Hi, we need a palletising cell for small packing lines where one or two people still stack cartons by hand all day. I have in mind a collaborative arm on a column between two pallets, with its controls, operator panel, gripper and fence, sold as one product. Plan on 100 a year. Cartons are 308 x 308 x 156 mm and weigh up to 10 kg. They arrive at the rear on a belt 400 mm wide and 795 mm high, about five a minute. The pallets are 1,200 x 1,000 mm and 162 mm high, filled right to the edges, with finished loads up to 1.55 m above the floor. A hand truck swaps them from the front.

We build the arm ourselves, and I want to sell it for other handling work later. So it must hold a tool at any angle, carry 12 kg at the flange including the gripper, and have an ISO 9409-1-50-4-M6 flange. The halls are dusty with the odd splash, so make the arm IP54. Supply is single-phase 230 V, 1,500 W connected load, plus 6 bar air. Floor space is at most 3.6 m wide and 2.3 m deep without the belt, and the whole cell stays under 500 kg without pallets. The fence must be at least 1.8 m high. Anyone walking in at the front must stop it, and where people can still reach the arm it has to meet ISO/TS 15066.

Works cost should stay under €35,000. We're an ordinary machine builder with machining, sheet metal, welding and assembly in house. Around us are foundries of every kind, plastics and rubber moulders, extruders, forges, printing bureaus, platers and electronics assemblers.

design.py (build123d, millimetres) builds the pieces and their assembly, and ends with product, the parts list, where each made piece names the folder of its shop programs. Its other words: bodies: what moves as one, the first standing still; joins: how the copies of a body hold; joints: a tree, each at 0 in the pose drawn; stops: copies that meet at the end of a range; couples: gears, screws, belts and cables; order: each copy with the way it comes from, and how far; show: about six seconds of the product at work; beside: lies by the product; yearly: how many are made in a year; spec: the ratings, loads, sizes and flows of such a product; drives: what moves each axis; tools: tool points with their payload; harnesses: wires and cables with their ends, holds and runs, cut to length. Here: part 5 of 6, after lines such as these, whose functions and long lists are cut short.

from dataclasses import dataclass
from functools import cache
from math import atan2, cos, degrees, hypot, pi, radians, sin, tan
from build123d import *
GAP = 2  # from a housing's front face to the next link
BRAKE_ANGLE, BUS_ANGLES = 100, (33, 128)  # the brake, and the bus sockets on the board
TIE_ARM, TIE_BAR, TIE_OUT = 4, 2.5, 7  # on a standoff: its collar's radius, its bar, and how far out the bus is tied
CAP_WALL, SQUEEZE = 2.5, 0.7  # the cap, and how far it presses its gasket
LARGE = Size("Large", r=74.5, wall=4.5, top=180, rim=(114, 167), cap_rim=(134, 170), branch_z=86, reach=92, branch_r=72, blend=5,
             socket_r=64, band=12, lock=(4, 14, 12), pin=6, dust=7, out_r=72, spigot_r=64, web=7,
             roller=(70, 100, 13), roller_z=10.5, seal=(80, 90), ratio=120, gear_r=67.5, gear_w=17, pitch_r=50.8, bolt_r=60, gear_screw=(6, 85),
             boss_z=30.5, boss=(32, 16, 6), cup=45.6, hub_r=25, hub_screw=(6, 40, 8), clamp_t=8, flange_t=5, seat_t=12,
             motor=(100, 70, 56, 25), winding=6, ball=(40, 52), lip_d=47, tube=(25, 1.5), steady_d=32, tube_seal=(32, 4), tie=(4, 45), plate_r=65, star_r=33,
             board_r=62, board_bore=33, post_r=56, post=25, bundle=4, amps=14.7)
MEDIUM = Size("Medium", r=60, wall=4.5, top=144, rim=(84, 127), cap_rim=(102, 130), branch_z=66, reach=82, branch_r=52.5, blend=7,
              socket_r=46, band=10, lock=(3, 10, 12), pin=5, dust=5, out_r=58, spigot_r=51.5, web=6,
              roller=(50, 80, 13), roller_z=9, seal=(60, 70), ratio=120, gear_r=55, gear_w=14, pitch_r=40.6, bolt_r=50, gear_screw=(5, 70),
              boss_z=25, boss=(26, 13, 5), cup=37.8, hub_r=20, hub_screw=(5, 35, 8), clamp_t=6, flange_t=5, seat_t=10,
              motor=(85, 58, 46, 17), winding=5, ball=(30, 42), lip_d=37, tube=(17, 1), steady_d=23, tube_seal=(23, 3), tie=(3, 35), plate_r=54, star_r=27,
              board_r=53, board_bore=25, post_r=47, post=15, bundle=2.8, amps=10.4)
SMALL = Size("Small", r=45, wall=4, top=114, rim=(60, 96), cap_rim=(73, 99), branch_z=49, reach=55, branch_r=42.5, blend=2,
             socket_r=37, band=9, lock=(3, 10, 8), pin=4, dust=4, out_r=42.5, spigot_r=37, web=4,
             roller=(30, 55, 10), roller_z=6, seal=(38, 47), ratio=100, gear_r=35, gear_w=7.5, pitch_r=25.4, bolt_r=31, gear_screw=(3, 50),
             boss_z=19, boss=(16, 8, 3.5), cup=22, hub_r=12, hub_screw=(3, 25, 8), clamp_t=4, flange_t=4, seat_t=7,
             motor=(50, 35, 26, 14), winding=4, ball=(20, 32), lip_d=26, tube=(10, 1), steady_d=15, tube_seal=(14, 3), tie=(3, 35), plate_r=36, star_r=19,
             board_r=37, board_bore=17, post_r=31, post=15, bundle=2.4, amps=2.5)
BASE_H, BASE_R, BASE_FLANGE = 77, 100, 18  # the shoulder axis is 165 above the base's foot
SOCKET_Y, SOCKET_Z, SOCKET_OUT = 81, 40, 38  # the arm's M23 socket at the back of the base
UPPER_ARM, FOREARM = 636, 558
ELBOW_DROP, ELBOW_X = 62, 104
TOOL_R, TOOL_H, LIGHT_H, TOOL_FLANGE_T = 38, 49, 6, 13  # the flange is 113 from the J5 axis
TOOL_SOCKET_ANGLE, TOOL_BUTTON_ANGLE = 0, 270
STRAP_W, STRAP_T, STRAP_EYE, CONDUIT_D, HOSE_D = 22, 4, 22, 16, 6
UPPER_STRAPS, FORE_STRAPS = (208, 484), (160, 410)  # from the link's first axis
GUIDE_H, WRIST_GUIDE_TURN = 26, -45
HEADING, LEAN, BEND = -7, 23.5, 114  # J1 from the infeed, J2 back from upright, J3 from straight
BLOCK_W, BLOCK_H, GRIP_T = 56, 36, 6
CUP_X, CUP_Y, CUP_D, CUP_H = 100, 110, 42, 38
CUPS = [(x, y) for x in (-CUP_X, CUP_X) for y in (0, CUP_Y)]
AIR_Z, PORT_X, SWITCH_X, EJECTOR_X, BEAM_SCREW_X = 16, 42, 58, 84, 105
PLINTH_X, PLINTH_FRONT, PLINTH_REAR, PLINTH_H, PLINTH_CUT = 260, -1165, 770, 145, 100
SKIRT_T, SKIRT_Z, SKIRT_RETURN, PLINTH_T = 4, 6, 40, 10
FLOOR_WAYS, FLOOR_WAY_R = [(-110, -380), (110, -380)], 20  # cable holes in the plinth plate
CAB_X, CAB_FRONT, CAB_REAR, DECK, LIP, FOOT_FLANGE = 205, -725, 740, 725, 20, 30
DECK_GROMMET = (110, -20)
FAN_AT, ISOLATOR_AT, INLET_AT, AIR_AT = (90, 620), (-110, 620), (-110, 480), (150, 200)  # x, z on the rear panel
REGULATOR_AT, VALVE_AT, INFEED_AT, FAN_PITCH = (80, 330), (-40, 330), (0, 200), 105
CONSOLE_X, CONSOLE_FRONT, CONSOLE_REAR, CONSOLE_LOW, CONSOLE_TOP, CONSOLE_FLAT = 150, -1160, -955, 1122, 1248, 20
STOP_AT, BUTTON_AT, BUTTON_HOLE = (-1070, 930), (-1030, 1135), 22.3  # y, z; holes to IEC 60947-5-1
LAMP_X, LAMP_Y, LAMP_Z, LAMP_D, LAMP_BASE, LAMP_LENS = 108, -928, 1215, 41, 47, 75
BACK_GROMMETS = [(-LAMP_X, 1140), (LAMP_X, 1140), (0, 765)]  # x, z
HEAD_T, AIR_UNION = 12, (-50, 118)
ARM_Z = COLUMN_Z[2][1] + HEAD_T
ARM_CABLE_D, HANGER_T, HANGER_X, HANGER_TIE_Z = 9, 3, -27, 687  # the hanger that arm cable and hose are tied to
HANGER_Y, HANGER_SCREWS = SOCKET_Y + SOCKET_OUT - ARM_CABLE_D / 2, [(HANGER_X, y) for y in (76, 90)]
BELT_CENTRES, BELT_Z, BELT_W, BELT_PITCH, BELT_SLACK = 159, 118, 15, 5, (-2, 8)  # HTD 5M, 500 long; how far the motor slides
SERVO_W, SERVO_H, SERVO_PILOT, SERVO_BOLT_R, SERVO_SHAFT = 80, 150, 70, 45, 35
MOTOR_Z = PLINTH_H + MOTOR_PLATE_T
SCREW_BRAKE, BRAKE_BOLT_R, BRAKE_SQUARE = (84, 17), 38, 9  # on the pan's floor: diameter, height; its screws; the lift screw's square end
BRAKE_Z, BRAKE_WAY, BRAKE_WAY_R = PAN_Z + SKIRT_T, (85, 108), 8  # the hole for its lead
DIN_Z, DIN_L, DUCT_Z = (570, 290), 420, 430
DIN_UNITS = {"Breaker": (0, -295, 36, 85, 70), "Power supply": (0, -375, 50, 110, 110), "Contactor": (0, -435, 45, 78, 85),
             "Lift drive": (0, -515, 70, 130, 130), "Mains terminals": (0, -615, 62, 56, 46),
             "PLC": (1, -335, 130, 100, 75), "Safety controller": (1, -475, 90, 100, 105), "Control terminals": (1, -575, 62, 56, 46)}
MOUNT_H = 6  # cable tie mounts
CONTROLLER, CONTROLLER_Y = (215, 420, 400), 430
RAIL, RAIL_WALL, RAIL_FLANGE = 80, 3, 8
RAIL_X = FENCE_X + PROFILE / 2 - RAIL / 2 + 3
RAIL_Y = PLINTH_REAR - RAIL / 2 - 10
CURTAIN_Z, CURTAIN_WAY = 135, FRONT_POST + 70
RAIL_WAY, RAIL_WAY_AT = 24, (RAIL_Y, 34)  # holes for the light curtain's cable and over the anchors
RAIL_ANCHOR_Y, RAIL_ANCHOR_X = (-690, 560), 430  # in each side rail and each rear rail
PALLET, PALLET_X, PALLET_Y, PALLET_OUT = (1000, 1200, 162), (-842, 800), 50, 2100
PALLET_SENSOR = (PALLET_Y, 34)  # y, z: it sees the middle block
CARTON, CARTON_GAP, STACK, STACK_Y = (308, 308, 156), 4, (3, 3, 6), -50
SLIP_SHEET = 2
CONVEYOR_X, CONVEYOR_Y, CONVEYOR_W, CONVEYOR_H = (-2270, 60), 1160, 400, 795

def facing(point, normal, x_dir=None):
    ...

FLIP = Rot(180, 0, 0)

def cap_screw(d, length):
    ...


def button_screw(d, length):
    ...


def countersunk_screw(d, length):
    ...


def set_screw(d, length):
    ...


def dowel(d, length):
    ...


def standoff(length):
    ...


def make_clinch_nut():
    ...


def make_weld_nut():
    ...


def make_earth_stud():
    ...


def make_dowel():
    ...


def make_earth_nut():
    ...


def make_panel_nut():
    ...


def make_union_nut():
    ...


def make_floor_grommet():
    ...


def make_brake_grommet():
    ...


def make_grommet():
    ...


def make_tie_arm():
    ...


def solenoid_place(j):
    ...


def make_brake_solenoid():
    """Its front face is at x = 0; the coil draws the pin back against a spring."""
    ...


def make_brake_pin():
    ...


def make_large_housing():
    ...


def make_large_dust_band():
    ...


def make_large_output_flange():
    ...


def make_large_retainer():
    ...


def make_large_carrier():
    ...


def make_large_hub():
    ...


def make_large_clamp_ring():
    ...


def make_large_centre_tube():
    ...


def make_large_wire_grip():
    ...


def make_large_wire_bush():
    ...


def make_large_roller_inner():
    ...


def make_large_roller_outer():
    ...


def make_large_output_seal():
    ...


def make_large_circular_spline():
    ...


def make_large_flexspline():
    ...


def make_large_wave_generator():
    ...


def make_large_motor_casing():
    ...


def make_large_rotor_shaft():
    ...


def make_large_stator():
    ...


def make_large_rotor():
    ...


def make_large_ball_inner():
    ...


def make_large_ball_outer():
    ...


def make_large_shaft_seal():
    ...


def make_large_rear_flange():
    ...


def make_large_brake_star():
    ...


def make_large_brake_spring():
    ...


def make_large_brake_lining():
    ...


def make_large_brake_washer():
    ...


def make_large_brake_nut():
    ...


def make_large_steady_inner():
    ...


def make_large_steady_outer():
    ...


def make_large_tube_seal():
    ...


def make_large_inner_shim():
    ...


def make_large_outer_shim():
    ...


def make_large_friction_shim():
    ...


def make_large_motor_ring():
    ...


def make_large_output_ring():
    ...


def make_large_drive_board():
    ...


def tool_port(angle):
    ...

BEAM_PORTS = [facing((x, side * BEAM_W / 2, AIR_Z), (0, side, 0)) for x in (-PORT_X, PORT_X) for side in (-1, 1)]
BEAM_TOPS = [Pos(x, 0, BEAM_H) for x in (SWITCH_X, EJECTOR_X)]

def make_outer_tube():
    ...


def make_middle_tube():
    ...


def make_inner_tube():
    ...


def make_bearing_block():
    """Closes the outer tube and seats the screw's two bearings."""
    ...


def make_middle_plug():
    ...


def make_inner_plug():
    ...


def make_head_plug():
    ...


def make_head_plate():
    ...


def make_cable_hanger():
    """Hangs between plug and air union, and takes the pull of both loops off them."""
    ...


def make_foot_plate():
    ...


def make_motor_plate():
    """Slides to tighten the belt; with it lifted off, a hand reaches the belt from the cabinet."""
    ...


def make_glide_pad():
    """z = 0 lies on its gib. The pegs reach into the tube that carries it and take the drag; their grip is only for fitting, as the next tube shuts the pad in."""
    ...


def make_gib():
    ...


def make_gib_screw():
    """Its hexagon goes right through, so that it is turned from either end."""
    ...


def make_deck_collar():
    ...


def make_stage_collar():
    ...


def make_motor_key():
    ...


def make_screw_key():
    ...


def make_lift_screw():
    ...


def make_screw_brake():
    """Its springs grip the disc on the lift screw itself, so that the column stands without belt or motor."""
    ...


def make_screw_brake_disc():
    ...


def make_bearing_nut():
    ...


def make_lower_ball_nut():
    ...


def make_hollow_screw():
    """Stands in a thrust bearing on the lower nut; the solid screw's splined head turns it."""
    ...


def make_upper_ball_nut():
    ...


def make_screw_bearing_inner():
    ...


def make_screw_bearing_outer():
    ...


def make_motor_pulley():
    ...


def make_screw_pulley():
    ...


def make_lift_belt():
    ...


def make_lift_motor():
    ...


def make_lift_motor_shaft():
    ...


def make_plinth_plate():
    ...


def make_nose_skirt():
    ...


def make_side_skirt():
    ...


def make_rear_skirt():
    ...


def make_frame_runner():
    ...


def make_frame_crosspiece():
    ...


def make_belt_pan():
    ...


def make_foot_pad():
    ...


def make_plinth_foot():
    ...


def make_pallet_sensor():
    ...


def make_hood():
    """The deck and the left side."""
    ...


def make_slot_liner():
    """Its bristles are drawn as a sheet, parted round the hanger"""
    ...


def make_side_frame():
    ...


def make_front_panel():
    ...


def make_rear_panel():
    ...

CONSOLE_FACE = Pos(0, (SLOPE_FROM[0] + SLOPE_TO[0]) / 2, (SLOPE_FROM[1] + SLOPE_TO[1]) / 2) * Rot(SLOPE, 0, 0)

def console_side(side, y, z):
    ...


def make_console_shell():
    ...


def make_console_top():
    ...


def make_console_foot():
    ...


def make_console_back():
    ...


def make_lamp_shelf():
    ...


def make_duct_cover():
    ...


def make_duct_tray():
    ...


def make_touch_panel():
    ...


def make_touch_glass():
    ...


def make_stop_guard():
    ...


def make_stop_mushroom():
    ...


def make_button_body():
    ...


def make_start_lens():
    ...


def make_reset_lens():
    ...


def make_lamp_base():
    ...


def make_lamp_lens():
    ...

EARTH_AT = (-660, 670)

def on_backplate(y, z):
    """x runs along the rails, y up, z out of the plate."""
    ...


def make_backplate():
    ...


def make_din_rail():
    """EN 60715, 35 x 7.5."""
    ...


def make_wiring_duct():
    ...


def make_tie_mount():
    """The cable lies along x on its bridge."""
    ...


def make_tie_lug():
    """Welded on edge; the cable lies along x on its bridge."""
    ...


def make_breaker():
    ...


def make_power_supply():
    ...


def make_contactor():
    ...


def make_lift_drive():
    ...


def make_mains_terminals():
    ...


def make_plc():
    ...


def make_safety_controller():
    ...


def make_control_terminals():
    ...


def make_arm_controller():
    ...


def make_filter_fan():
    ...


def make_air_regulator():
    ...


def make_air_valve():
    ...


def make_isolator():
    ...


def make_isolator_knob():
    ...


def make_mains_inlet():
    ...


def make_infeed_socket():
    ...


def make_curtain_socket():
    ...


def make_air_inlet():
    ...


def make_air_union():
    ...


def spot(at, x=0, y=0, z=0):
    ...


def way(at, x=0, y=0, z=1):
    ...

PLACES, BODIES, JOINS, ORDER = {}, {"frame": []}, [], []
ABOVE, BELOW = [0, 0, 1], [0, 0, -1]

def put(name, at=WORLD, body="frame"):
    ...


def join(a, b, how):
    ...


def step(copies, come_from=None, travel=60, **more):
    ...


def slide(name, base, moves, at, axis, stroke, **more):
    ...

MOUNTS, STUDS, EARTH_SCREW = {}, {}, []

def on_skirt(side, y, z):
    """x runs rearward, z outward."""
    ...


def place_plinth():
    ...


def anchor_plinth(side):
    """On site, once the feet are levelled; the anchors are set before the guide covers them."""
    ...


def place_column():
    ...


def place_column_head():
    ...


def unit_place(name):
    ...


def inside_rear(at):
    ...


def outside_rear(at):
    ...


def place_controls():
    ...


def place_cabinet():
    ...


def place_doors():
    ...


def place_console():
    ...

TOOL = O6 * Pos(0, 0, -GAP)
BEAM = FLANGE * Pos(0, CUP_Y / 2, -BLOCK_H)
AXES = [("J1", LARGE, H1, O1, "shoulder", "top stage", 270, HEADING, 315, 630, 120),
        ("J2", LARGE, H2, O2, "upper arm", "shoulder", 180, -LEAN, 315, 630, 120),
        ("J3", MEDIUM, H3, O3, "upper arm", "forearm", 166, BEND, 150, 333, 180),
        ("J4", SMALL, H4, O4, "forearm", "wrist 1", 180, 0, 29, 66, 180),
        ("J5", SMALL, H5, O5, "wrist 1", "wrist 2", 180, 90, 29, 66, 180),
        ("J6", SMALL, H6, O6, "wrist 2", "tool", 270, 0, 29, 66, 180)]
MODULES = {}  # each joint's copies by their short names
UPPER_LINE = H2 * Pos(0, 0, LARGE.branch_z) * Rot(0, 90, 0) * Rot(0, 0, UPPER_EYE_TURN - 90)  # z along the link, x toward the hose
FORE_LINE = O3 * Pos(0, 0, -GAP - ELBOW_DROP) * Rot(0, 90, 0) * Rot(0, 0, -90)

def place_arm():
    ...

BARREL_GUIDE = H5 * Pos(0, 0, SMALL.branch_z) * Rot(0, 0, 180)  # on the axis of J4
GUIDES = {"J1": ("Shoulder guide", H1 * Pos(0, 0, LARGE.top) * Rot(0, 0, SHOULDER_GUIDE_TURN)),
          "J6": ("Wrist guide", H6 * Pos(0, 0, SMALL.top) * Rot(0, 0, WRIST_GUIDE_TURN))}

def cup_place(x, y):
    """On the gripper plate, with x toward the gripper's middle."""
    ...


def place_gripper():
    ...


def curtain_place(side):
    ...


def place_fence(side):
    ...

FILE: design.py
# ---------------------------------------------------------------- pallets, cartons, infeed
def place_work():
    for name, x, body in zip(("Blue pallet", "Wooden pallet"), PALLET_X, ("frame", "full pallet")):
        base = put(name, Pos(x, PALLET_Y), body)
        sheet = join(put("Slip sheet", Pos(x, PALLET_Y, PALLET[2]), body), base, "rests")
        ORDER.extend([step(base, [0, -1, 0], PALLET_OUT), step(sheet, ABOVE)])
    grid = [at.position for at in GridLocations(CARTON[0] + CARTON_GAP, CARTON[1] + CARTON_GAP, *STACK[:2])]
    below = [sheet] * len(grid)
    for layer in range(STACK[2]):
        z = PALLET[2] + SLIP_SHEET + layer * CARTON[2]
        below = [join(put("Carton", Pos(PALLET_X[1] + p.X, STACK_Y + p.Y, z), body), under, "rests") for p, under in zip(grid, below)]
        ORDER.append(step(below, ABOVE, 200))
    slide(body, "frame", body, [PALLET_X[1], PALLET_Y, 0], [0, -1, 0], PALLET_OUT, comes_out=True, lifts_off=True)  # a truck draws it out of its bay
    belt = put("Infeed conveyor", Pos(0, CONVEYOR_Y))
    ORDER.extend([step(belt, [0, 1, 0]), step([join(put("Carton", Pos(x, CONVEYOR_Y, CONVEYOR_H)), belt, "rests") for x in (-1780, -1430)], ABOVE, 200)])


place_plinth()
place_column()
place_controls()
place_cabinet()
place_console()
place_column_head()
place_arm()
place_gripper()
anchor_plinth(-1)
anchor_plinth(1)
place_fence(-1)
place_fence(1)
place_doors()
place_work()


# ================================================================ wiring and hoses
# 230 V 10 A: inlet, isolator, breaker, mains terminals; from there the 24 V supply, the arm controller and, through the contactor, the lift drive.
# Earth: inlet, the isolator's unswitched terminal, mains terminals; from there backplate, plinth and cabinet, and on to console, door and side panel, each on its own stud.
# 48 V, 10 A rms and 31 A for 3 s: arm controller, arm cable, arm socket, then from board to board, J1 to J6 and the tool board, with a CAN pair beside it.
# The controller shares these 1500 W out: J1 draws 20 A at the end of its 0.25 s run-up, J2 holds the full reach on 2.5 A, and a cycle takes about 7 A rms.
# A fuse on the board of J3 guards the thinner wires of the wrist.
# 24 V 5 A: power supply, control terminals; from there PLC, safety controller, the lift drive's logic, touch panel and fan.
# Each joint's board drives its motor and its 12 V brake and reads both encoder rings. The tool board feeds and reads the vacuum switch and the teach button.
# The lift drive feeds the lift motor and its brake and reads its encoder. The PLC works the lamps and reads the start button, the pallet sensors and the infeed's contact.
# It shuts the air valve to let a carton go, so the cups hold through a stop or a power cut. With a carton, stops are ramped at 8 m/s2: 80 N sideways, of the 140 that the cups bear.
# Stop button, light curtain and reset button go to the safety controller. A trip opens the arm controller's two stop channels and the lift drive's two STO channels and shuts the screw brake;
# the stop button also drops the contactor. It arms again only when the reset button, outside the curtain, is pressed and let go, and the drive's monitor and the mirror contact have answered.
# The screw brake is lifted only while the drive reports that it carries the column's weight, so a broken belt shuts it.
# The arm is a collaborative one: beyond the pallets, toward the curtain and in the infeed's gap, its safety card keeps it to 250 mm/s and the forces of ISO/TS 15066, and the lift stands.
HARNESSES = []
# From each end or hold to the next, run by run
FREE_LENGTHS = {
    "J1 motor": [80],
    "J1 brake": [45],
    "J2 motor": [80],
    "J2 brake": [45],
    "J3 motor": [70],
    "J3 brake": [45],
    "J4 motor": [60],
    "J4 brake": [39],
    "J5 motor": [60],
    "J5 brake": [39],
    "J6 motor": [60],
    "J6 brake": [39],
    "Base lead": [180],
    "Bus to J1": [195, 225, 60],
    "Bus to J2": [150, 225, 60],
    "Upper arm lead": [272, 256, 125],
    "Bus to J3": [245],
    "Forearm lead": [55, 200, 215, 274, 110],
    "Bus to J4": [210],
    "Bus to J5": [36, 145, 95],
    "Bus to J6": [36, 145, 95],
    "Bus to tool": [36, 145, 95],
    "Tool socket": [28],
    "Teach button": [28],
    "Arm hose": [900, 520, 278, 475, 252, 355, 370, 450],
    "Cup hose 1": [59],
    "Cup hose 2": [59],
    "Cup hose 3": [59],
    "Cup hose 4": [59],
    "Vacuum switch lead": [100],
    "Panel": [60, 40, 40, 60, 40, 115, 75, 90, 100, 85, 90, 141, 127],
    "Earth": [67],
    "Plinth earth": [420],
    "Cabinet earth": [165],
    "Console earth": [295],
    "Side panel earth": [210],
    "Door earth": [315],
    "Inlet": [160],
    "Mains": [240, 560, 195, 100, 415],
    "Controller mains": [275, 745, 250],
    "Lift motor": [425],
    "Lift encoder": [400],
    "Screw brake": [290, 310, 300],
    "Lift bus": [430],
    "Arm bus": [375, 735],
    "Arm stop": [490, 820],
    "Fan and valve": [420, 150, 660, 510, 225, 270, 320, 290],
    "Air in": [195],
    "Air to valve": [270],
    "Air up the column": [555, 420, 965, 87.5],
    "Arm cable": [265, 1055, 57.3],
    "Console": [200, 395, 330, 360, 260, 320, 465, 200, 210, 195, 250, 250, 350, 350],
    "Panel bus": [250, 1325, 255],
    "Field 1": [215, 250, 150, 445, 405, 670],
    "Field 2": [300, 265, 150, 445, 405, 670],
    "Curtain 1": [2990],
    "Curtain 2": [2990],
}


def end(copy, by, at, **more):
    return {"on": copy, "by": by, "at": spot(at), "out": way(at), "row": way(at, 1, 0, 0), **more}


def plug(board, ref, **more):
    return {"board": board, "ref": ref, "fitted_in_place": True, **more}


def held(copy, at):
    return {"by": copy, "at": spot(at), "along": way(at)}


def tied(name, d):
    copy, at = MOUNTS[name]
    return {"tie": copy, "at": spot(at, 0, 0, MOUNT_H + d / 2), "along": way(at, 1, 0, 0)}


def harness(name, after, stations, runs, wires=(), cables=()):
    """stations: ends and holds by name. A run lists stations and points, and may end with its cover."""
    lengths, laid = iter(FREE_LENGTHS.get(name, ())), []
    for run in runs:
        stops, cover = (run[:-1], run[-1]) if isinstance(run[-1], dict) else (run, {})
        via = [item for stop in stops[:-1] for item in ([stop, next(lengths, 0)] if isinstance(stop, str) else [list(stop)])]
        laid.append({"via": via + [stops[-1]], **cover})
    ends = {key: station for key, station in stations.items() if "along" not in station}
    HARNESSES.append({"name": name, "after": after, "ends": ends, "holds": {key: station for key, station in stations.items() if key not in ends},
                      "runs": laid, "wires": list(wires), "cables": list(cables)})


def sensor_pins(signal, second=None, supply="+24V"):
    """M8 and M12 to IEC 60947-5-2: 1 brown, the supply; 2 white, a second signal; 3 blue, 0 V; 4 black, the signal."""
    return [supply, second, "0V", signal]


def cable(kind, d, start, finish, nets=(), amps=0.1, first=1):
    """Its cores take the pins from first on at the start, and from 1 on at the finish; None leaves a pin free."""
    colours = ("brown", "white", "blue", "black") if len(nets) == 4 else ("brown", "blue", "black", "white", "grey", "pink")
    cores = [[net, str(first + k), str(1 + k), "green-yellow" if net == "PE" else colours[k], amps * (net != "PE")] for k, net in enumerate(nets) if net]
    return {"kind": kind, "d": d, "from": start, "to": finish, **({"cores": cores} if cores else {})}


def line(name, after, start, finish, way_there, kind, d, nets=(), amps=0.1, **holds):
    """One cable or hose on its own."""
    harness(name, after, {"a": start, "b": finish, **holds}, [["a", *way_there, "b"]], cables=[cable(kind, d, "a", "b", nets, amps)])


# ---------------------------------------------------------------- inside the arm
BUS, FUSED = ["+48V", "GND", "CANH", "CANL"], "WRIST"
BUS_AMPS = (10, 7.5, 5, 2.5, 1.8, 1.1, 0.3)  # into J1 to J6 and the tool board


def over_board(j, frame, r, angle):
    return spot(frame * Rot(0, 0, angle), r, 0, min(j.board_z + 30, j.top - CAP_WALL - 3))


def through_joint(name, j, frame):
    """The holds and the way from a joint's output to its board: all twist stays between the grip and the tie arm."""
    c, r = MODULES[name], j.post_r - TIE_ARM - j.bundle / 2
    holds = {"grip": held(c["wire grip"], frame * Pos(0, 0, j.hub_seat + 1.5)), "post": {"tie": c["tie arm"], "at": spot(frame, -r, -TIE_OUT, j.tie_z), "along": way(frame, 0, 1, 0)}}
    return holds, ["grip", spot(frame, 0, 0, j.tube_end), spot(frame, -0.5 * r, -0.35 * r - TIE_OUT, j.tie_z + 2), "post", over_board(j, frame, 0.72 * j.board_r, BUS_ANGLES[1] + 14)]


def up_the_slot(j, frame):
    x = (j.casing_r + j.r - j.wall) / 2
    to_plug = spot(frame, 39, -5, j.board_z + 8) if j is MEDIUM else over_board(j, frame, 0.76 * j.board_r, 14)
    return [spot(frame, j.r + 1, 0, j.seat_z + j.seat_t + 6), spot(frame, x, 0, j.plate_z), spot(frame, x - 2, 0, j.board_z + 5), to_plug]


def bus(name, after, feeds, a, b, way_there, holds=None, fused=False):
    """Fine-stranded wire, which bears 1700 (AWG16) to 3000 (AWG22) degrees of twist a metre."""
    amps, nets = BUS_AMPS[feeds], [f"{FUSED}>{BUS[0]}", *BUS[1:]] if fused else BUS
    sizes = ["AWG16" if amps > 3 else "AWG22"] * 2 + ["AWG22" if amps > 2 else "AWG26"] * 2
    harness(name, after, {"a": a, "b": b, **(holds or {})}, [["a", *way_there, "b", {"cover": "twisted"}]],
            [[net, f"a.{k + 1}", f"b.{k + 1}", f"{sizes[k]} PTFE flex {colour}", amps if k < 2 else 0.05] for k, (net, colour) in enumerate(zip(nets, ("red", "black", "yellow", "green")))])


def plug_pair(host, by, at, feeding, fed, **more):
    """The two halves, where modules part; z points the way the bus goes on."""
    return end(host, by, at * FLIP, mates=f"{fed}.a", **more), end(host, by, at, mates=f"{feeding}.b", **more)


def wire_bus():
    """Each joint gets its wires on the bench. In the base and the two tubes they end in plug pairs; elsewhere the plug goes up the next joint's slot as that is offered up."""
    frames = {name: (j, fixed) for name, j, fixed, *_ in AXES}
    holds, tube = ({name: through_joint(name, *frames[name])[k] for name in frames} for k in (0, 1))
    slot = {name: up_the_slot(*frames[name]) for name in frames}
    bench, board = ({name: c[part] for name, c in MODULES.items()} for part in ("wire grip", "drive board"))

    def in_link(body, d):
        return {place: {**tied(f"{body} {place}", d), "after": f"@{body}"} for place in ("near", "far")}

    inlet = end("Arm socket-1", "lead", facing((0, SOCKET_Y - 10, ARM_Z + SOCKET_Z), (0, -1, 0), (1, 0, 0)))
    near, far = plug_pair("Base-1", "Mini-Fit 2x2", facing((0, -62, ARM_Z + 16), (1, 0, 0), (0, 1, 0)), "Base lead", "Bus to J1", amps=12)  # high-current contacts
    bus("Base lead", "Arm socket-1", 0, inlet, near, [(-35, 20, ARM_Z + 30), (-52, -28, ARM_Z + 20)])
    bus("Bus to J1", bench["J1"], 0, far, plug(board["J1"], "J2"), [(52, -28, ARM_Z + 20), (25, 10, ARM_Z + 30), *tube["J1"]], holds["J1"])
    bus("Bus to J2", bench["J2"], 1, plug(board["J1"], "J1", fitted_in_place=False, after="@J2"), plug(board["J2"], "J2"), slot["J1"][::-1] + tube["J2"], holds["J2"])
    top = UPPER_ARM - MEDIUM.reach
    near, far = plug_pair("Upper arm tube-1", "Mini-Fit 2x2", UPPER_LINE * Pos(0, 41, top - 55) * FLIP, "Upper arm lead", "Bus to J3")
    bus("Upper arm lead", bench["J2"], 2, plug(board["J2"], "J1"), near, [*slot["J2"][::-1], "near", "far", spot(UPPER_LINE, 20, 20, top - 5)], in_link("upper arm", LARGE.bundle))
    bus("Bus to J3", bench["J3"], 2, far, plug(board["J3"], "J1"), [spot(UPPER_LINE, -12, 22, top - 100), spot(UPPER_LINE, -20, 0, top - 55), *slot["J3"]])
    top = FOREARM - SMALL.reach
    near, far = plug_pair("Forearm tube-1", "Micro-Fit 2x2", FORE_LINE * Pos(0, 33, top - 50) * FLIP, "Forearm lead", "Bus to J4")
    bus("Forearm lead", bench["J3"], 3, plug(board["J3"], "J2"), near, [*tube["J3"][::-1], "near", "far", spot(FORE_LINE, 16, 16, top - 10)],
        {**holds["J3"], **in_link("forearm", MEDIUM.bundle)}, fused=True)
    bus("Bus to J4", bench["J4"], 3, far, plug(board["J4"], "J1"), [spot(FORE_LINE, -9, 18, top - 84), spot(FORE_LINE, -15, 0, top - 50), *slot["J4"]])
    for feeds, (this, beyond, after) in enumerate((("J4", "J5", "@wrist"), ("J5", "J6", "@J6")), 4):
        bus(f"Bus to {beyond}", bench[this], feeds, plug(board[this], "J2"), plug(board[beyond], "J1", fitted_in_place=False, after=after), tube[this][::-1] + slot[beyond], holds[this])
    bus("Bus to tool", bench["J6"], 6, plug(board["J6"], "J2"), plug("Tool board-1", "J1", fitted_in_place=False),
        [*tube["J6"][::-1], spot(TOOL, 8, -10, -9), spot(TOOL, -4, -21, -13), spot(TOOL, -19, -12, -10)], holds["J6"])

def wire_arm():
    for name, j, frame, *_ in AXES:
        c = MODULES[name]
        x, small = j.slot_x + 2.6, j is SMALL
        to_plug = [(x, 0, j.board_z + 3), (16, -11, j.board_z + 17)] if small else [(x, 0, j.board_z + 2), (x + 2, -10, j.board_z + 15), (x, -j.ring_r - 5, j.board_z + 9)]
        harness(f"{name} motor", c["output ring"],
                {"coils": end(c["stator"], "lead", frame * Pos(x, 0, j.plate_z - 3) * Rot(0, 0, 90)), "board": plug(c["drive board"], "J3")},
                [["coils", *(spot(frame, *p) for p in to_plug), "board"]],
                [[phase, f"coils.{k}", f"board.{k}", f"AWG{22 if small else 16} PTFE {colour}", j.amps] for k, (phase, colour) in enumerate(zip("UVW", ("red", "yellow", "blue")), 1)])
        notch = frame * Rot(0, 0, BRAKE_ANGLE)
        harness(f"{name} brake", c["output ring"],
                {"coil": end(c["solenoid"], "lead", frame * solenoid_place(j) * facing((16, 0, 3.5), (1, 0, 0), (0, 1, 0))), "board": plug(c["drive board"], "J4")},
                [["coil", spot(notch, j.board_r - 1, 0, j.board_z + 1), spot(notch, j.board_r - 9, 0, j.board_z + 16), "board", {"cover": "twisted"}]],
                [["+12V", "coil.1", "board.1", "AWG26 PTFE red", 0.13], ["COIL", "coil.2", "board.2", "AWG26 PTFE black", 0.13]])
    for name, angle, ref, nets in (("Tool socket", TOOL_SOCKET_ANGLE, "J2", TOOL_NETS), ("Teach button", TOOL_BUTTON_ANGLE, "J3", ["TEACH", "GND"])):
        harness(name, "Teach button-1", {"port": end(f"{name}-1", "lead", TOOL * tool_port(angle) * Pos(0, 0, -6) * FLIP), "board": plug("Tool board-1", ref)},
                [["port", spot(TOOL * Rot(0, 0, angle), 22, 6, -13), "board"]],
                [[net, f"port.{k + 1}", f"board.{k + 1}", f"AWG26 PTFE {colour}", 0.1] for k, (net, colour) in enumerate(zip(nets, ("brown", "white", "blue", "black")))])


TOOL_NETS = ["+24V", "IN2", "GND", "IN1"]  # M8 to IEC 61076-2-104


# ---------------------------------------------------------------- outside the arm
def dress_arm():
    straps = {f"{link}{k}": held(f"{name}-{k + 1}", at * Pos(r + STRAP_EYE, 0, z)) for link, name, at, r, stations in
              (("upper", "Upper arm strap", UPPER_LINE, MEDIUM.branch_r, UPPER_STRAPS), ("fore", "Forearm strap", FORE_LINE, SMALL.branch_r, FORE_STRAPS)) for k, z in enumerate(stations)}
    harness("Arm hose", "Cap screw M6x50-1",
            {"union": end("Air union-1", "fitting", Pos(*AIR_UNION, ARM_Z + 14)), "ejector": end("Ejector-1", "fitting", BEAM * BEAM_TOPS[1] * Pos(0, 0, 22)),
             "shoulder": held("Shoulder guide-1", GUIDES["J1"][1] * Pos(0, 0, GUIDE_H) * Rot(0, 90, 0)),
             "wrist": held("Wrist guide-1", GUIDES["J6"][1] * Pos(0, 0, GUIDE_H / 2) * Rot(0, -90, 0)),
             "barrel": held("Barrel guide-1", BARREL_GUIDE * Pos(SMALL.r + GUIDE_H / 2, 0) * FLIP), **straps},
            [["union", (-85, 95, 858), (-118, 10, 858), (-85, -85, 860), (-18, -118, 868), (55, -165, 890), (105, -175, 954), (115, -125, 1035), (70, -45, 1074), "shoulder",
              (-62, -14, 1070), (-88, -75, 1030), (-115, -115, 995), (-155, -118, 1025), "upper0", "upper1", (-175, -305, 1470), (-110, -320, 1560), (-82, -230, 1612), "fore0", "fore1",
              {"cover": "conduit 12"}],
             ["fore1", (-40, 220, 1605), (-120, 200, 1590), (-185, 230, 1545), "barrel", (-175, 390, 1545), (-200, 420, 1590), (-160, 390, 1610), "wrist",
              (-30, 490, 1628), (20, 520, 1600), (0, 490, 1540), "ejector"]],
            cables=[cable("blue PU hose 6x4", 6, "union", "ejector")])
    for k, (x, y) in enumerate(CUPS):
        line(f"Cup hose {k + 1}", "Gripper block-1", end(f"Push fitting-{k + 1}", "fitting", BEAM * BEAM_PORTS[k] * Pos(0, 0, 12)),
             end(f"Cup elbow-{k + 1}", "fitting", cup_place(x, y) * facing((18, 0, AIR_Z), (1, 0, 0))), [], "black PU hose 6x4", 6)
    line("Vacuum switch lead", "Cap screw M6x50-1", end("Tool socket-1", "M8 4", TOOL * tool_port(TOOL_SOCKET_ANGLE) * Pos(0, 0, 5)),
         end("Vacuum switch-1", "lead", BEAM * BEAM_TOPS[0] * Pos(0, 0, 18)), [spot(TOOL, 92, 16, -16), spot(TOOL, 66, 36, -12)], "4x0.14 yellow cable", 3.5, TOOL_NETS)


# ---------------------------------------------------------------- cabinet
def terminals(name, side, x=0, depth=24):
    """A row of screw terminals in the top (1) or bottom (-1) of a unit on the rails."""
    return end(f"{name}-1", "ferrule", unit_place(name) * facing((x, side * DIN_UNITS[name][3] / 2, depth), (0, side, 0), (1, 0, 0)), pitch=3.5)


def unit_socket(name, y=0, x=0, by="RJ45"):
    return end(f"{name}-1", by, unit_place(name) * Pos(x, y, DIN_UNITS[name][4]), keyed="labels")


def controller_socket(by, x, y):
    return end("Arm controller-1", by, Pos(x, y, PLINTH_H + CONTROLLER[2]))


def wire_panel():
    """Single wires through the duct between the two rails."""
    units = sorted(DIN_UNITS, key=lambda name: DIN_UNITS[name][1])
    keys = [name.split()[0].lower() for name in units]
    stations = {key: terminals(name, 1 if DIN_UNITS[name][0] else -1) for key, name in zip(keys, units)}
    forks = {f"at_{key}": {"at": spot(on_backplate(DIN_UNITS[name][1], DUCT_Z), 0, 0, 24), "along": [0, 1, 0]} for key, name in zip(keys[1:-1], units[1:-1])}
    links = [("L", "breaker.1", "mains.1", 9), ("N", "breaker.2", "mains.4", 9), ("L", "mains.2", "power.1", 1), ("N", "mains.5", "power.2", 1), ("PE", "mains.7", "power.3", 0),
             ("L", "mains.3", "contactor.1", 3), ("N", "mains.6", "contactor.2", 3), ("L2", "contactor.3", "lift.1", 3), ("N2", "contactor.4", "lift.2", 3), ("PE", "mains.8", "lift.3", 0)]
    wires = [[net, a, b, "1.5 mm2 " + {"L": "brown", "N": "blue", "P": "green-yellow"}[net[0]], amps] for net, a, b, amps in links]
    links = [("+24V", "power.4", "control.1", 4.5), ("0V", "power.5", "control.5", 4.5), ("+24V", "control.2", "plc.1", 1), ("0V", "control.6", "plc.2", 1),
             ("+24V", "control.3", "safety.1", 1.6), ("0V", "control.7", "safety.2", 1.6), ("+24V", "control.4", "lift.5", 0.8), ("0V", "control.8", "lift.6", 0.8),
             ("ENABLE", "safety.3", "contactor.5", 0.2), ("0V", "control.9", "contactor.6", 0.2), ("TEST3", "safety.4", "contactor.7", 0.1), ("MIRROR", "contactor.8", "safety.5", 0.1),
             ("STO1", "safety.6", "lift.7", 0.1), ("STO2", "safety.7", "lift.8", 0.1), ("MONITOR", "lift.9", "safety.8", 0.1), ("CARRYING", "lift.10", "safety.9", 0.1),
             ("SAFE", "safety.10", "plc.3", 0.1)]
    wires += [[net, a, b, "0.75 mm2 " + ("white" if net == "0V" else "violet"), amps] for net, a, b, amps in links]
    runs = [[*forks, {"in": "Wiring duct-1"}]] + [[f"at_{key}", key] for key in keys[1:-1]]
    for k, inward in ((0, 1), (-1, -1)):
        y = DIN_UNITS[units[k]][1]
        runs.append([f"at_{keys[k + inward]}", *(spot(on_backplate(y + inward * along, DUCT_Z + up), 0, 0, 25) for along, up in ((14, -3), (2, 6), (0, 20), (0, 45))), keys[k], {"dressed": True}])
    harness("Panel", "Breaker-1", {**stations, **forks}, runs, wires)
    stud = on_backplate(*EARTH_AT)
    harness("Earth", "Breaker-1", {"rail": terminals("Mains terminals", 1, -25), "stud": {"on": EARTH_SCREW[0], "by": "ring M4", "at": spot(stud), "out": [0, 0, -1], "row": way(stud)}},
            [["rail", "stud"]], [["PE", "rail.1", "stud.1", "2.5 mm2 green-yellow", 0]])


def wire_earth():
    def lug(name, out):
        copy, at, _ = STUDS[name]
        return {"on": copy, "by": "ring M4", "at": spot(at, 0, 0, 1), "out": out, "row": way(at)}
    for name, after, a, points, b in (
            ("Plinth", "Breaker-1", terminals("Mains terminals", -1, -26, 30), [(-110, -652, 450), (-100, -630, 230)], lug("plinth", [0, 1, 0])),
            ("Cabinet", "@cabinet", terminals("Mains terminals", 1, -14), [(-125, -670, 660)], lug("cabinet", [-1, 0, 0])),
            ("Console", "@duct tray", lug("for console", [0, -1, 0]), [], lug("console", [0, 1, 0])),
            ("Side panel", "@side panel", lug("for side panel", BELOW), [(175, 700, 410)], lug("side panel", BELOW)),
            ("Door", "@door", lug("for door", BELOW), [(160, -680, 420)], lug("door", BELOW))):
        harness(f"{name} earth", after, {"a": a, "b": b}, [["a", *points, "b"]], [["PE", "a.1", "b.1", "2.5 mm2 flex green-yellow", 0]])


def wire_cabinet():
    def rear(copy, by, at, point, out):
        return end(copy, by, inside_rear(at) * facing(point, out))
    after = "@cabinet"
    line("Inlet", "Mains inlet-1", rear("Mains inlet-1", "ferrule", INLET_AT, (0, 0, 22), (0, 0, 1)), rear("Isolator-1", "ferrule", ISOLATOR_AT, (0, -30, 40), (0, -1, 0)),
         [(INLET_AT[0], 660, 510)], "3x1.5 cable", 7.1, ["L0", "N0", "PE"], 9)
    harness("Mains", after, {"isolator": rear("Isolator-1", "ferrule", ISOLATOR_AT, (0, 0, 60), (0, 0, 1)), "breaker": terminals("Breaker", 1), "earth": terminals("Mains terminals", 1, 25),
                             "rear": tied("wall rear", 7), "middle": tied("wall middle", 7), "fork": {"at": [-135, -230, 670], "along": [0, -1, 0]}},
            [["isolator", "rear", "middle", "fork", {"cover": "sleeve"}], ["fork", "breaker"], ["fork", (-135, -500, 680), "earth"]],
            [["L0", "isolator.1", "breaker.1", "1.5 mm2 brown", 9], ["N0", "isolator.2", "breaker.2", "1.5 mm2 blue", 9], ["PE", "isolator.3", "earth.1", "1.5 mm2 green-yellow", 0]])
    line("Controller mains", after, terminals("Mains terminals", 1), controller_socket("C19", -60, 480), [(-110, -570, 690), "front", "rear"], "3x1.5 cable", 7.1, ["L", "N", "PE"], 7,
         front=tied("deck left front", 7.1), rear=tied("deck left rear", 7.1))
    motor = Pos(0, -BELT_CENTRES - SERVO_W / 2, MOTOR_Z)
    line("Lift motor", "Breaker-1", {**terminals("Lift drive", -1, 0, 70), "by": "M17 6"}, end("Lift motor-1", "lead", motor * facing((0, 0, 107), (0, -1, 0))), [(-60, -470, 400), (-20, -330, 275)],
         "6x0.75 screened cable", 8, ["MU", "MV", "MW", "PE", "BRAKE+", "BRAKE-"], 4.2)
    line("Lift encoder", "Breaker-1", {**terminals("Lift drive", -1, 0, 100), "by": "M12 4"}, end("Lift motor-1", "lead", motor * facing((0, 0, 142), (0, -1, 0))), [(-40, -460, 410), (-10, -330, 310)],
         "4x0.25 screened cable", 5.3, ["+5V", "0V5", "DATA+", "DATA-"])
    line("Lift bus", "Breaker-1", unit_socket("PLC", 18), unit_socket("Lift drive"), [(50, -400, 440)], "Cat6", 5.5)
    line("Arm bus", after, unit_socket("PLC", -18), controller_socket("RJ45", 85, 260), [(60, -300, 230), "floor", (140, 170, 420), (125, 225, 620)], "Cat6", 5.5, floor=tied("floor right", 5.5))
    line("Arm stop", after, unit_socket("Safety controller", 22, 30, "M12 4"), controller_socket("M12 4", 85, 330), [(90, -420, 280), (155, -260, 175), "floor", (160, 200, 420), (135, 300, 650)],
         "4x0.25 cable", 4.7, ["STOP1", "STOP1R", "STOP2", "STOP2R"], floor=tied("floor outer", 4.7))
    outward = Rot(0, 0, degrees(atan2(BRAKE_WAY[1], BRAKE_WAY[0])))
    line("Screw brake", "Screw brake-1", {**unit_socket("Safety controller", -22, 0, "M12 4"), "fitted_in_place": True, "after": "Breaker-1"},
         end("Screw brake-1", "lead", outward * facing((SCREW_BRAKE[0] / 2 - 9, 0, BRAKE_Z + 8), (1, 0, 0))),
         [(50, -450, 210), "front", (125, -200, 160), "rear", (125, 70, 185), (95, 102, 190), (*BRAKE_WAY, PLINTH_H), (*BRAKE_WAY, PLINTH_H - PLINTH_T)],
         "2x0.5 cable", 4.5, [None, None, "HOLD-", "HOLD+"], 0.5, front=tied("brake front", 4.5), rear=tied("brake rear", 4.5))
    harness("Fan and valve", after, {"rail": terminals("Control terminals", -1, 20), "output": unit_socket("PLC", -24, 52, "M8 4"), "input": unit_socket("PLC", 0, 52, "M8 4"),
                                     "fork": {"at": [-150, -215, 190], "along": [0, 1, 0]},
                                     "front": tied("low front", 9), "rear": tied("low rear", 9), "fan": rear("Filter fan-1", "lead", FAN_AT, (-50, -60, 20), (0, -1, 0)),
                                     "valve": rear("Air valve-1", "lead", VALVE_AT, (-11, 40, 22), (-1, 0, 0)),
                                     "infeed": rear("Infeed socket-1", "lead", INFEED_AT, (0, 0, 8), (0, 0, 1))},
            [["rail", (-150, -520, 175), "fork", "front", "rear", (-60, 690, 450), "fan"], ["output", (-35, -280, 215), (-110, -262, 190), "fork"],
             ["input", (-20, -278, 230), (-110, -256, 184), "fork"], ["rear", "valve"], ["rear", (-110, 670, 190), "infeed"]],
            cables=[cable("2x0.5 cable", 4.5, "rail", "fan", ["+24V", "0V"], 0.2), cable("2x0.25 cable", 4, "output", "valve", sensor_pins("DROP", supply=None)),
                    cable("3x0.25 cable", 4.3, "input", "infeed", sensor_pins("CARTON"))])
    hose = ("blue PU hose 6x4", 6)
    line("Air in", "Union nut-1", end("Air regulator-1", "fitting", outside_rear(REGULATOR_AT) * facing((-21, 0, 23), (-1, 0, 0))),
         end("Air inlet-1", "fitting", outside_rear(AIR_AT) * Pos(0, 0, 14)), [(155, 798, 260)], *hose)
    line("Air to valve", "Union nut-1", rear("Air inlet-1", "fitting", AIR_AT, (0, 0, 14), (0, 0, 1)), rear("Air valve-1", "fitting", VALVE_AT, (22, 0, 23), (1, 0, 0)), [(125, 675, 255)], *hose)

    def hung(x, d):
        return {"tie": "Cable hanger-1", "at": [x, HANGER_Y + d / 2, HANGER_TIE_Z], "along": ABOVE}
    line("Air up the column", "@base", rear("Air valve-1", "fitting", VALVE_AT, (-22, 0, 23), (-1, 0, 0)), end("Air union-1", "fitting", Pos(*AIR_UNION, ARM_Z - HEAD_T - 6) * FLIP),
         [(-160, 660, 380), (-188, 560, 500), (-192, 440, 556), "wall", (-170, 240, 600), (-165, 170, 690), (-185, 90, 690), "drop", (-190, 70, 300), (-125, 90, 215), (-55, 115, 300), "hanger"],
         *hose, wall=tied("hose wall", 6), drop=tied("hose drop", 6), hanger=hung(AIR_UNION[0], 6))
    harness("Arm cable", "@base", {"a": controller_socket("M23 6", -50, 280), "drop": tied("cable drop", ARM_CABLE_D), "hanger": hung(0, ARM_CABLE_D),
                                   "b": end("Arm socket-1", "M23 6", Pos(0, SOCKET_Y + SOCKET_OUT, ARM_Z + SOCKET_Z - 24) * FLIP)},
            [["a", (-120, 230, 680), "drop", (-188, 178, 290), (-97, 150, 185), (-4, 120, 290), "hanger", "b"]],
            cables=[{"kind": "2x2.5 + 2x0.34 robot cable", "d": ARM_CABLE_D, "from": "a", "to": "b",
                     "cores": [[net, str(k + 1), str(k + 1), core, BUS_AMPS[0] * (k < 2)] for k, (net, core) in enumerate(zip(BUS, ("red", "black", "yellow 0.34 mm2", "green 0.34 mm2")))]}])


# ---------------------------------------------------------------- console and field
def wire_console():
    def behind(copy, at, depth):
        return end(copy, "M12 4", at * Pos(0, 0, -depth) * FLIP, keyed="labels")
    back = CONSOLE_FACE * Pos(0, -40, -40)
    stations = {"rail": terminals("Control terminals", -1, -15), "plc": unit_socket("PLC", -25, -42, "M23 19"), "safety": unit_socket("Safety controller", 22, -30, "M12 4"),
                "rearm": unit_socket("Safety controller", 22, 0, "M12 4"),
                "panel": end("Touch panel-1", "pluggable 5.08 2", back * Pos(-40, 0) * FLIP), "stop": behind("Stop guard-1", console_side(1, *STOP_AT), 45),
                "start": behind("Button body-1", console_side(1, *BUTTON_AT), 40), "reset": behind("Button body-2", console_side(-1, *BUTTON_AT), 40),
                **{name: tied(f"console {name}", 13) for name in ("floor", "tray", "low", "middle", "high")}}
    runs = [["rail", "floor"], ["plc", (35, -420, 235), (0, -560, 170), "floor", {"cover": "ties"}], ["safety", (50, -530, 260), (-10, -600, 175), "floor"],
            ["rearm", (62, -510, 265), (-2, -595, 180), "floor"],
            ["floor", "tray", "low", "middle", "high", {"cover": "ties"}], ["middle", "stop"], ["high", "panel"], ["high", "start"], ["high", "reset"]]
    cables = [cable("2x0.5 cable", 4.5, "rail", "panel", ["+24V", "0V"], 0.9), cable("4x0.25 cable", 4.7, "safety", "stop", ["TEST1", "HALT1", "TEST2", "HALT2"]),
              cable("4x0.25 cable", 4.7, "plc", "start", sensor_pins("START", "READY")), cable("4x0.25 cable", 4.7, "rearm", "reset", sensor_pins("RESET", "TRIPPED"))]
    for k, (x, z) in enumerate(BACK_GROMMETS[:2]):
        stations[f"lamp{k}"] = end(f"Lamp base-{k + 1}", "M8 4", Pos(x, LAMP_Y, LAMP_Z - 14) * FLIP, fitted_in_place=True, keyed="labels", after="@console back")
        runs.append(["high", (x * 0.8, -1010, z - 50), (x, CONSOLE_REAR - 8, z), (x, CONSOLE_REAR + 6, z), f"lamp{k}"])
        cables.append(cable("3x0.25 cable", 4.3, "plc", f"lamp{k}", sensor_pins(f"GREEN{k}", f"RED{k}", None), first=5 + 4 * k))
    harness("Console", "Panel nut-4", stations, runs, cables=cables)
    low, (x, y) = BACK_GROMMETS[2][1], DECK_GROMMET
    line("Panel bus", "@console back", end("Touch panel-1", "RJ45", back * Pos(40, 0) * FLIP, fitted_in_place=True), {**controller_socket("RJ45", 40, 260), "fitted_in_place": True},
         ["back", (0, CONSOLE_REAR - 35, low + 35), (0, CONSOLE_REAR - 10, low), (0, CONSOLE_REAR + 10, low), (5, -700, DECK + 4), (20, -400, DECK + 3), (55, -170, DECK + 4), (x - 10, y - 35, DECK + 32),
          (x, y, DECK + 4), (x, y, DECK - 10), (x, y + 35, DECK - 38), "deck"], "black Cat6", 5, back={**tied("console bus", 5), "after": "Lamp base-1"}, deck=tied("deck bus", 5))


def wire_field(side):
    """The plinth's half is tied while the plinth is on trestles; the curtain's lead is drawn through the rails before they are bolted on."""
    k, (x, y) = (side + 3) // 2, FLOOR_WAYS[side > 0]
    rail_x, stick, socket_at = side * (RAIL_X - 15), curtain_place(side) * Pos(4, 0, 14), on_skirt(side, *RAIL_WAY_AT)
    nets = sensor_pins("OSSD2", "OSSD1") if side > 0 else sensor_pins("TEST", "RANGE")
    harness(f"Field {k}", f"Pallet sensor-{k}",
            {"plc": {**unit_socket("PLC", 20 * side, 28, "M8 4"), "after": "Breaker-1"}, "safety": {**unit_socket("Safety controller", -22, -30 * side, "M12 4"), "after": "Breaker-1"},
             "hole": {"at": [x, y, PLINTH_H - 5], "along": [0, 0, -1]}, "front": tied(f"under {k} front", 8), "rear": tied(f"under {k} rear", 8),
             "sensor": end(f"Pallet sensor-{k}", "lead", on_skirt(side, *PALLET_SENSOR) * Pos(0, 0, -36) * FLIP), "socket": end(f"Curtain socket-{k}", "lead", socket_at * Pos(0, 0, -10) * FLIP)},
            [["plc", (10 + 35 * side, -340, 250 + 35 * side), "hole"], ["safety", (50 + 30 * side, -430, 230 + 15 * side), "hole"], ["hole", "front", "rear"], ["front", (side * 140, 0, 25), "sensor"],
             ["rear", (side * 130, 640, 25), "socket"]],
            cables=[cable("3x0.25 cable", 4.3, "plc", "sensor", sensor_pins(f"PALLET{k}")), cable("4x0.25 cable", 4.7, "safety", "socket", nets)])
    line(f"Curtain {k}", f"Light curtain-{k}", end(f"Curtain socket-{k}", "M12 4", socket_at * Pos(0, 0, 13), keyed="labels"),
         end(f"Light curtain-{k}", "lead", facing(stick.position + Vector(0, 7, 0), (0, 1, 0))),
         [(side * RAIL_ANCHOR_X, RAIL_Y + 28, 20), (side * 900, RAIL_Y, 8), (side * (RAIL_X - 60), RAIL_Y, 38), (side * (RAIL_X - 30), RAIL_Y, 38),
          *((side * (RAIL_X + 20), y, 12) for y in RAIL_ANCHOR_Y[::-1]), (rail_x, CURTAIN_WAY, 50), (rail_x, CURTAIN_WAY, RAIL)], "4x0.25 cable", 4.7, nets)


wire_bus()
wire_arm()
dress_arm()
wire_panel()
wire_earth()
wire_cabinet()
wire_console()
wire_field(-1)
wire_field(1)


def reach_to(x, y, z, lift=0):
    """The joint values that hold the cups level, with the flange over x, y and their lips at z."""
    side = LARGE.reach + LARGE.branch_z - MEDIUM.branch_z - ELBOW_DROP + SMALL.branch_z + GAP + SMALL.reach
    wrist = SMALL.branch_z + GAP + SMALL.reach
    forward = (x * x + y * y - side * side) ** 0.5
    heading = degrees(atan2(-x, y) - atan2(side, forward))
    out = forward - wrist
    up = z + CUP_H + GRIP_T + BLOCK_H + TOOL_FLANGE_T + TOOL_H + GAP + SMALL.branch_z - (ARM_Z + BASE_H + GAP + LARGE.branch_z + 2 * lift)
    fold = (out * out + up * up - UPPER_ARM ** 2 - FOREARM ** 2) / (2 * UPPER_ARM * FOREARM)
    bend = atan2((1 - fold * fold) ** 0.5, fold)
    lean = degrees(atan2(out, up) - atan2(FOREARM * sin(bend), UPPER_ARM + FOREARM * fold))
    j2, j3 = lean + LEAN, degrees(bend) - BEND
    values = {"lift": lift, "J1": heading - HEADING, "J2": j2, "J3": j3, "J4": j2 + j3, "J6": 90 * round(heading / 90) - heading}
    return {name: round(value, 1) for name, value in values.items()}


PICK, DROP = (-120, CONVEYOR_Y - CUP_Y / 2, CONVEYOR_H + CARTON[2]), (PALLET_X[0] + 60, STACK_Y, PALLET[2] + SLIP_SHEET + CARTON[2])
SHOW = [{"move": reach_to(*PICK[:2], PICK[2] + 300, 160), "seconds": 1.6}, {"move": reach_to(*PICK, 160), "seconds": 0.7},
        {"move": reach_to(-120, 560, 1350, 160), "seconds": 1}, {"move": reach_to(*DROP[:2], 1000, 60), "seconds": 1.3},
        {"move": reach_to(*DROP), "seconds": 1}, {"move": {**reach_to(*DROP[:2], 1000), "J5": -30}, "seconds": 0.9},
        {"move": {name: 0 for name in ("lift", "J1", "J2", "J3", "J4", "J5", "J6")}, "seconds": 1.2}]


def copies(name, part):
    return [at * part for at in PLACES[name]]


if __name__ == "__main__":
    assembly = Compound(children=[
        *copies("Plinth plate", make_plinth_plate()),  # Plinth plate
        *copies("Frame runner", make_frame_runner()),  # Frame runner
        *copies("Frame crosspiece", make_frame_crosspiece()),  # Frame crosspiece
        *copies("Foot pad", make_foot_pad()),  # Foot pad
        *copies("Belt pan", make_belt_pan()),  # Belt pan
        *copies("Nose skirt", make_nose_skirt()),  # Nose skirt
        *copies("Side skirt", make_side_skirt()),  # Side skirt
        *copies("Weld nut", make_weld_nut()),  # Weld nut
        *copies("Rear skirt", make_rear_skirt()),  # Rear skirt
        *copies("Earth stud", make_earth_stud()),  # Earth stud
        *copies("Plinth foot", make_plinth_foot()),  # Plinth foot
        *copies("Tie mount", make_tie_mount()),  # Tie mount
        *copies("Floor grommet", make_floor_grommet()),  # Floor grommet
        *copies("Brake grommet", make_brake_grommet()),  # Brake grommet
        *copies("Pallet sensor", make_pallet_sensor()),  # Pallet sensor
        *copies("Curtain socket", make_curtain_socket()),  # Curtain socket
        *copies("Earth nut", make_earth_nut()),  # Earth nut
        *copies("Outer tube", make_outer_tube()),  # Outer tube
        *copies("Gib screw", make_gib_screw()),  # Gib screw
        *copies("Gib", make_gib()),  # Gib
        *copies("Glide pad", make_glide_pad()),  # Glide pad
        *copies("Countersunk screw M5x12", countersunk_screw(5, 12)),  # Countersunk screw M5x12
        *copies("Middle tube", make_middle_tube()),  # Middle tube
        *copies("Inner tube", make_inner_tube()),  # Inner tube
        *copies("Lift screw", make_lift_screw()),  # Lift screw
        *copies("Lower ball nut", make_lower_ball_nut()),  # Lower ball nut
        *copies("Hollow screw", make_hollow_screw()),  # Hollow screw
        *copies("Upper ball nut", make_upper_ball_nut()),  # Upper ball nut
        *copies("Bearing block", make_bearing_block()),  # Bearing block
        *copies("Inner plug", make_inner_plug()),  # Inner plug
        *copies("Cap screw M6x30", cap_screw(6, 30)),  # Cap screw M6x30
        *copies("Middle plug", make_middle_plug()),  # Middle plug
        *copies("Cap screw M6x25", cap_screw(6, 25)),  # Cap screw M6x25
        *copies("Screw bearing inner", make_screw_bearing_inner()),  # Screw bearing inner
        *copies("Screw bearing outer", make_screw_bearing_outer()),  # Screw bearing outer
        *copies("Lift motor", make_lift_motor()),  # Lift motor
        *copies("Lift motor shaft", make_lift_motor_shaft()),  # Lift motor shaft
        *copies("Motor pulley", make_motor_pulley()),  # Motor pulley
        *copies("Motor key", make_motor_key()),  # Motor key
        *copies("Set screw M4x5", set_screw(4, 5)),  # Set screw M4x5
        *copies("Screw pulley", make_screw_pulley()),  # Screw pulley
        *copies("Screw key", make_screw_key()),  # Screw key
        *copies("Set screw M4x12", set_screw(4, 12)),  # Set screw M4x12
        *copies("Bearing nut", make_bearing_nut()),  # Bearing nut
        *copies("Foot plate", make_foot_plate()),  # Foot plate
        *copies("Cap screw M10x35", cap_screw(10, 35)),  # Cap screw M10x35
        *copies("Motor plate", make_motor_plate()),  # Motor plate
        *copies("Cap screw M5x16", cap_screw(5, 16)),  # Cap screw M5x16
        *copies("Lift belt", make_lift_belt()),  # Lift belt
        *copies("Screw brake", make_screw_brake()),  # Screw brake
        *copies("Screw brake disc", make_screw_brake_disc()),  # Screw brake disc
        *copies("Cap screw M4x8", cap_screw(4, 8)),  # Cap screw M4x8
        *copies("Cap screw M10x25", cap_screw(10, 25)),  # Cap screw M10x25
        *copies("Cap screw M8x16", cap_screw(8, 16)),  # Cap screw M8x16
        *copies("DIN rail", make_din_rail()),  # DIN rail
        *copies("Button screw M4x6", button_screw(4, 6)),  # Button screw M4x6
        *copies("Backplate", make_backplate()),  # Backplate
        *copies("Clinch nut", make_clinch_nut()),  # Clinch nut
        *copies("Button screw M6x12", button_screw(6, 12)),  # Button screw M6x12
        *copies("Wiring duct", make_wiring_duct()),  # Wiring duct
        *copies("Breaker", make_breaker()),  # Breaker
        *copies("Power supply", make_power_supply()),  # Power supply
        *copies("Contactor", make_contactor()),  # Contactor
        *copies("Lift drive", make_lift_drive()),  # Lift drive
        *copies("Mains terminals", make_mains_terminals()),  # Mains terminals
        *copies("PLC", make_plc()),  # PLC
        *copies("Safety controller", make_safety_controller()),  # Safety controller
        *copies("Control terminals", make_control_terminals()),  # Control terminals
        *copies("Arm controller", make_arm_controller()),  # Arm controller
        *copies("Hood", make_hood()),  # Hood
        *copies("Front panel", make_front_panel()),  # Front panel
        *copies("Rear panel", make_rear_panel()),  # Rear panel
        *copies("Side frame", make_side_frame()),  # Side frame
        *copies("Tie lug", make_tie_lug()),  # Tie lug
        *copies("Slot liner", make_slot_liner()),  # Slot liner
        *copies("Grommet", make_grommet()),  # Grommet
        *copies("Filter fan", make_filter_fan()),  # Filter fan
        *copies("Button screw M4x10", button_screw(4, 10)),  # Button screw M4x10
        *copies("Air valve", make_air_valve()),  # Air valve
        *copies("Isolator", make_isolator()),  # Isolator
        *copies("Isolator knob", make_isolator_knob()),  # Isolator knob
        *copies("Air regulator", make_air_regulator()),  # Air regulator
        *copies("Mains inlet", make_mains_inlet()),  # Mains inlet
        *copies("Panel nut", make_panel_nut()),  # Panel nut
        *copies("Air inlet", make_air_inlet()),  # Air inlet
        *copies("Union nut", make_union_nut()),  # Union nut
        *copies("Infeed socket", make_infeed_socket()),  # Infeed socket
        *copies("Console shell", make_console_shell()),  # Console shell
        *copies("Console top", make_console_top()),  # Console top
        *copies("Console foot", make_console_foot()),  # Console foot
        *copies("Duct tray", make_duct_tray()),  # Duct tray
        *copies("Cap screw M8x12", cap_screw(8, 12)),  # Cap screw M8x12
        *copies("Touch panel", make_touch_panel()),  # Touch panel
        *copies("Touch glass", make_touch_glass()),  # Touch glass
        *copies("Stop guard", make_stop_guard()),  # Stop guard
        *copies("Stop mushroom", make_stop_mushroom()),  # Stop mushroom
        *copies("Button body", make_button_body()),  # Button body
        *copies("Start lens", make_start_lens()),  # Start lens
        *copies("Reset lens", make_reset_lens()),  # Reset lens
        *copies("Console back", make_console_back()),  # Console back
        *copies("Lamp shelf", make_lamp_shelf()),  # Lamp shelf
        *copies("Lamp base", make_lamp_base()),  # Lamp base
        *copies("Lamp lens", make_lamp_lens()),  # Lamp lens
        *copies("Button screw M4x8", button_screw(4, 8)),  # Button screw M4x8
        *copies("Duct cover", make_duct_cover()),  # Duct cover
        *copies("Head plate", make_head_plate()),  # Head plate
        *copies("Deck collar", make_deck_collar()),  # Deck collar
        *copies("Stage collar", make_stage_collar()),  # Stage collar
        *copies("Head plug", make_head_plug()),  # Head plug
        *copies("Dowel", make_dowel()),  # Dowel
        *copies("Air union", make_air_union()),  # Air union
        *copies("Cable hanger", make_cable_hanger()),  # Cable hanger
        *copies("Button screw M4x12", button_screw(4, 12)),  # Button screw M4x12
        *copies("Cap screw M10x30", cap_screw(10, 30)),  # Cap screw M10x30
        *copies("Large housing", make_large_housing()),  # Large housing
        *copies("Large motor casing", make_large_motor_casing()),  # Large motor casing
        *copies("Large stator", make_large_stator()),  # Large stator
        *copies("Large circular spline", make_large_circular_spline()),  # Large circular spline
        *copies("Large carrier", make_large_carrier()),  # Large carrier
        *copies("Large roller outer", make_large_roller_outer()),  # Large roller outer
        *copies("Large retainer", make_large_retainer()),  # Large retainer
        *copies("Large output seal", make_large_output_seal()),  # Large output seal
        *copies("Large rear flange", make_large_rear_flange()),  # Large rear flange
        *copies("Large drive board", make_large_drive_board()),  # Large drive board
        *copies("Large dust band", make_large_dust_band()),  # Large dust band
        *copies("Large outer shim", make_large_outer_shim()),  # Large outer shim
        *copies("Large rotor shaft", make_large_rotor_shaft()),  # Large rotor shaft
        *copies("Large rotor", make_large_rotor()),  # Large rotor
        *copies("Large wave generator", make_large_wave_generator()),  # Large wave generator
        *copies("Large brake spring", make_large_brake_spring()),  # Large brake spring
        *copies("Large brake washer", make_large_brake_washer()),  # Large brake washer
        *copies("Large brake nut", make_large_brake_nut()),  # Large brake nut
        *copies("Large motor ring", make_large_motor_ring()),  # Large motor ring

        *copies("Large steady outer", make_large_steady_outer()),  # Large steady outer
        *copies("Large brake star", make_large_brake_star()),  # Large brake star
        *copies("Large output flange", make_large_output_flange()),  # Large output flange
        *copies("Large roller inner", make_large_roller_inner()),  # Large roller inner
        *copies("Large hub", make_large_hub()),  # Large hub
        *copies("Large flexspline", make_large_flexspline()),  # Large flexspline
        *copies("Large clamp ring", make_large_clamp_ring()),  # Large clamp ring
        *copies("Large centre tube", make_large_centre_tube()),  # Large centre tube
        *copies("Large inner shim", make_large_inner_shim()),  # Large inner shim
        *copies("Large steady inner", make_large_steady_inner()),  # Large steady inner
        *copies("Large output ring", make_large_output_ring()),  # Large output ring
        *copies("Large shaft seal", make_large_shaft_seal()),  # Large shaft seal
        *copies("Large tube seal", make_large_tube_seal()),  # Large tube seal
        *copies("Large brake lining", make_large_brake_lining()),  # Large brake lining
        *copies("Large ball inner", make_large_ball_inner()),  # Large ball inner
        *copies("Large ball outer", make_large_ball_outer()),  # Large ball outer
        *copies("Large friction shim", make_large_friction_shim()),  # Large friction shim
        *copies("Brake solenoid", make_brake_solenoid()),  # Brake solenoid
        *copies("Brake pin", make_brake_pin()),  # Brake pin
        *copies("Set screw M3x4", set_screw(3, 4)),  # Set screw M3x4
        *copies("Dowel 6x12", dowel(6, 12)),  # Dowel 6x12
        *copies("Large wire bush", make_large_wire_bush()),  # Large wire bush
        *copies("Large wire grip", make_large_wire_grip()),  # Large wire grip
        *copies("Standoff M3x25", standoff(25)),  # Standoff M3x25
        *copies("Tie arm", make_tie_arm()),  # Tie arm
        *copies("Cap screw M6x85", cap_screw(6, 85)),  # Cap screw M6x85
        *copies("Cap screw M6x40", cap_screw(6, 40)),  # Cap screw M6x40
        *copies("Cap screw M4x45", cap_screw(4, 45)),  # Cap screw M4x45
        *copies("Cap screw M2x4", cap_screw(2, 4)),  # Cap screw M2x4
        *copies("Standoff M3x10", standoff(10)),  # Standoff M3x10
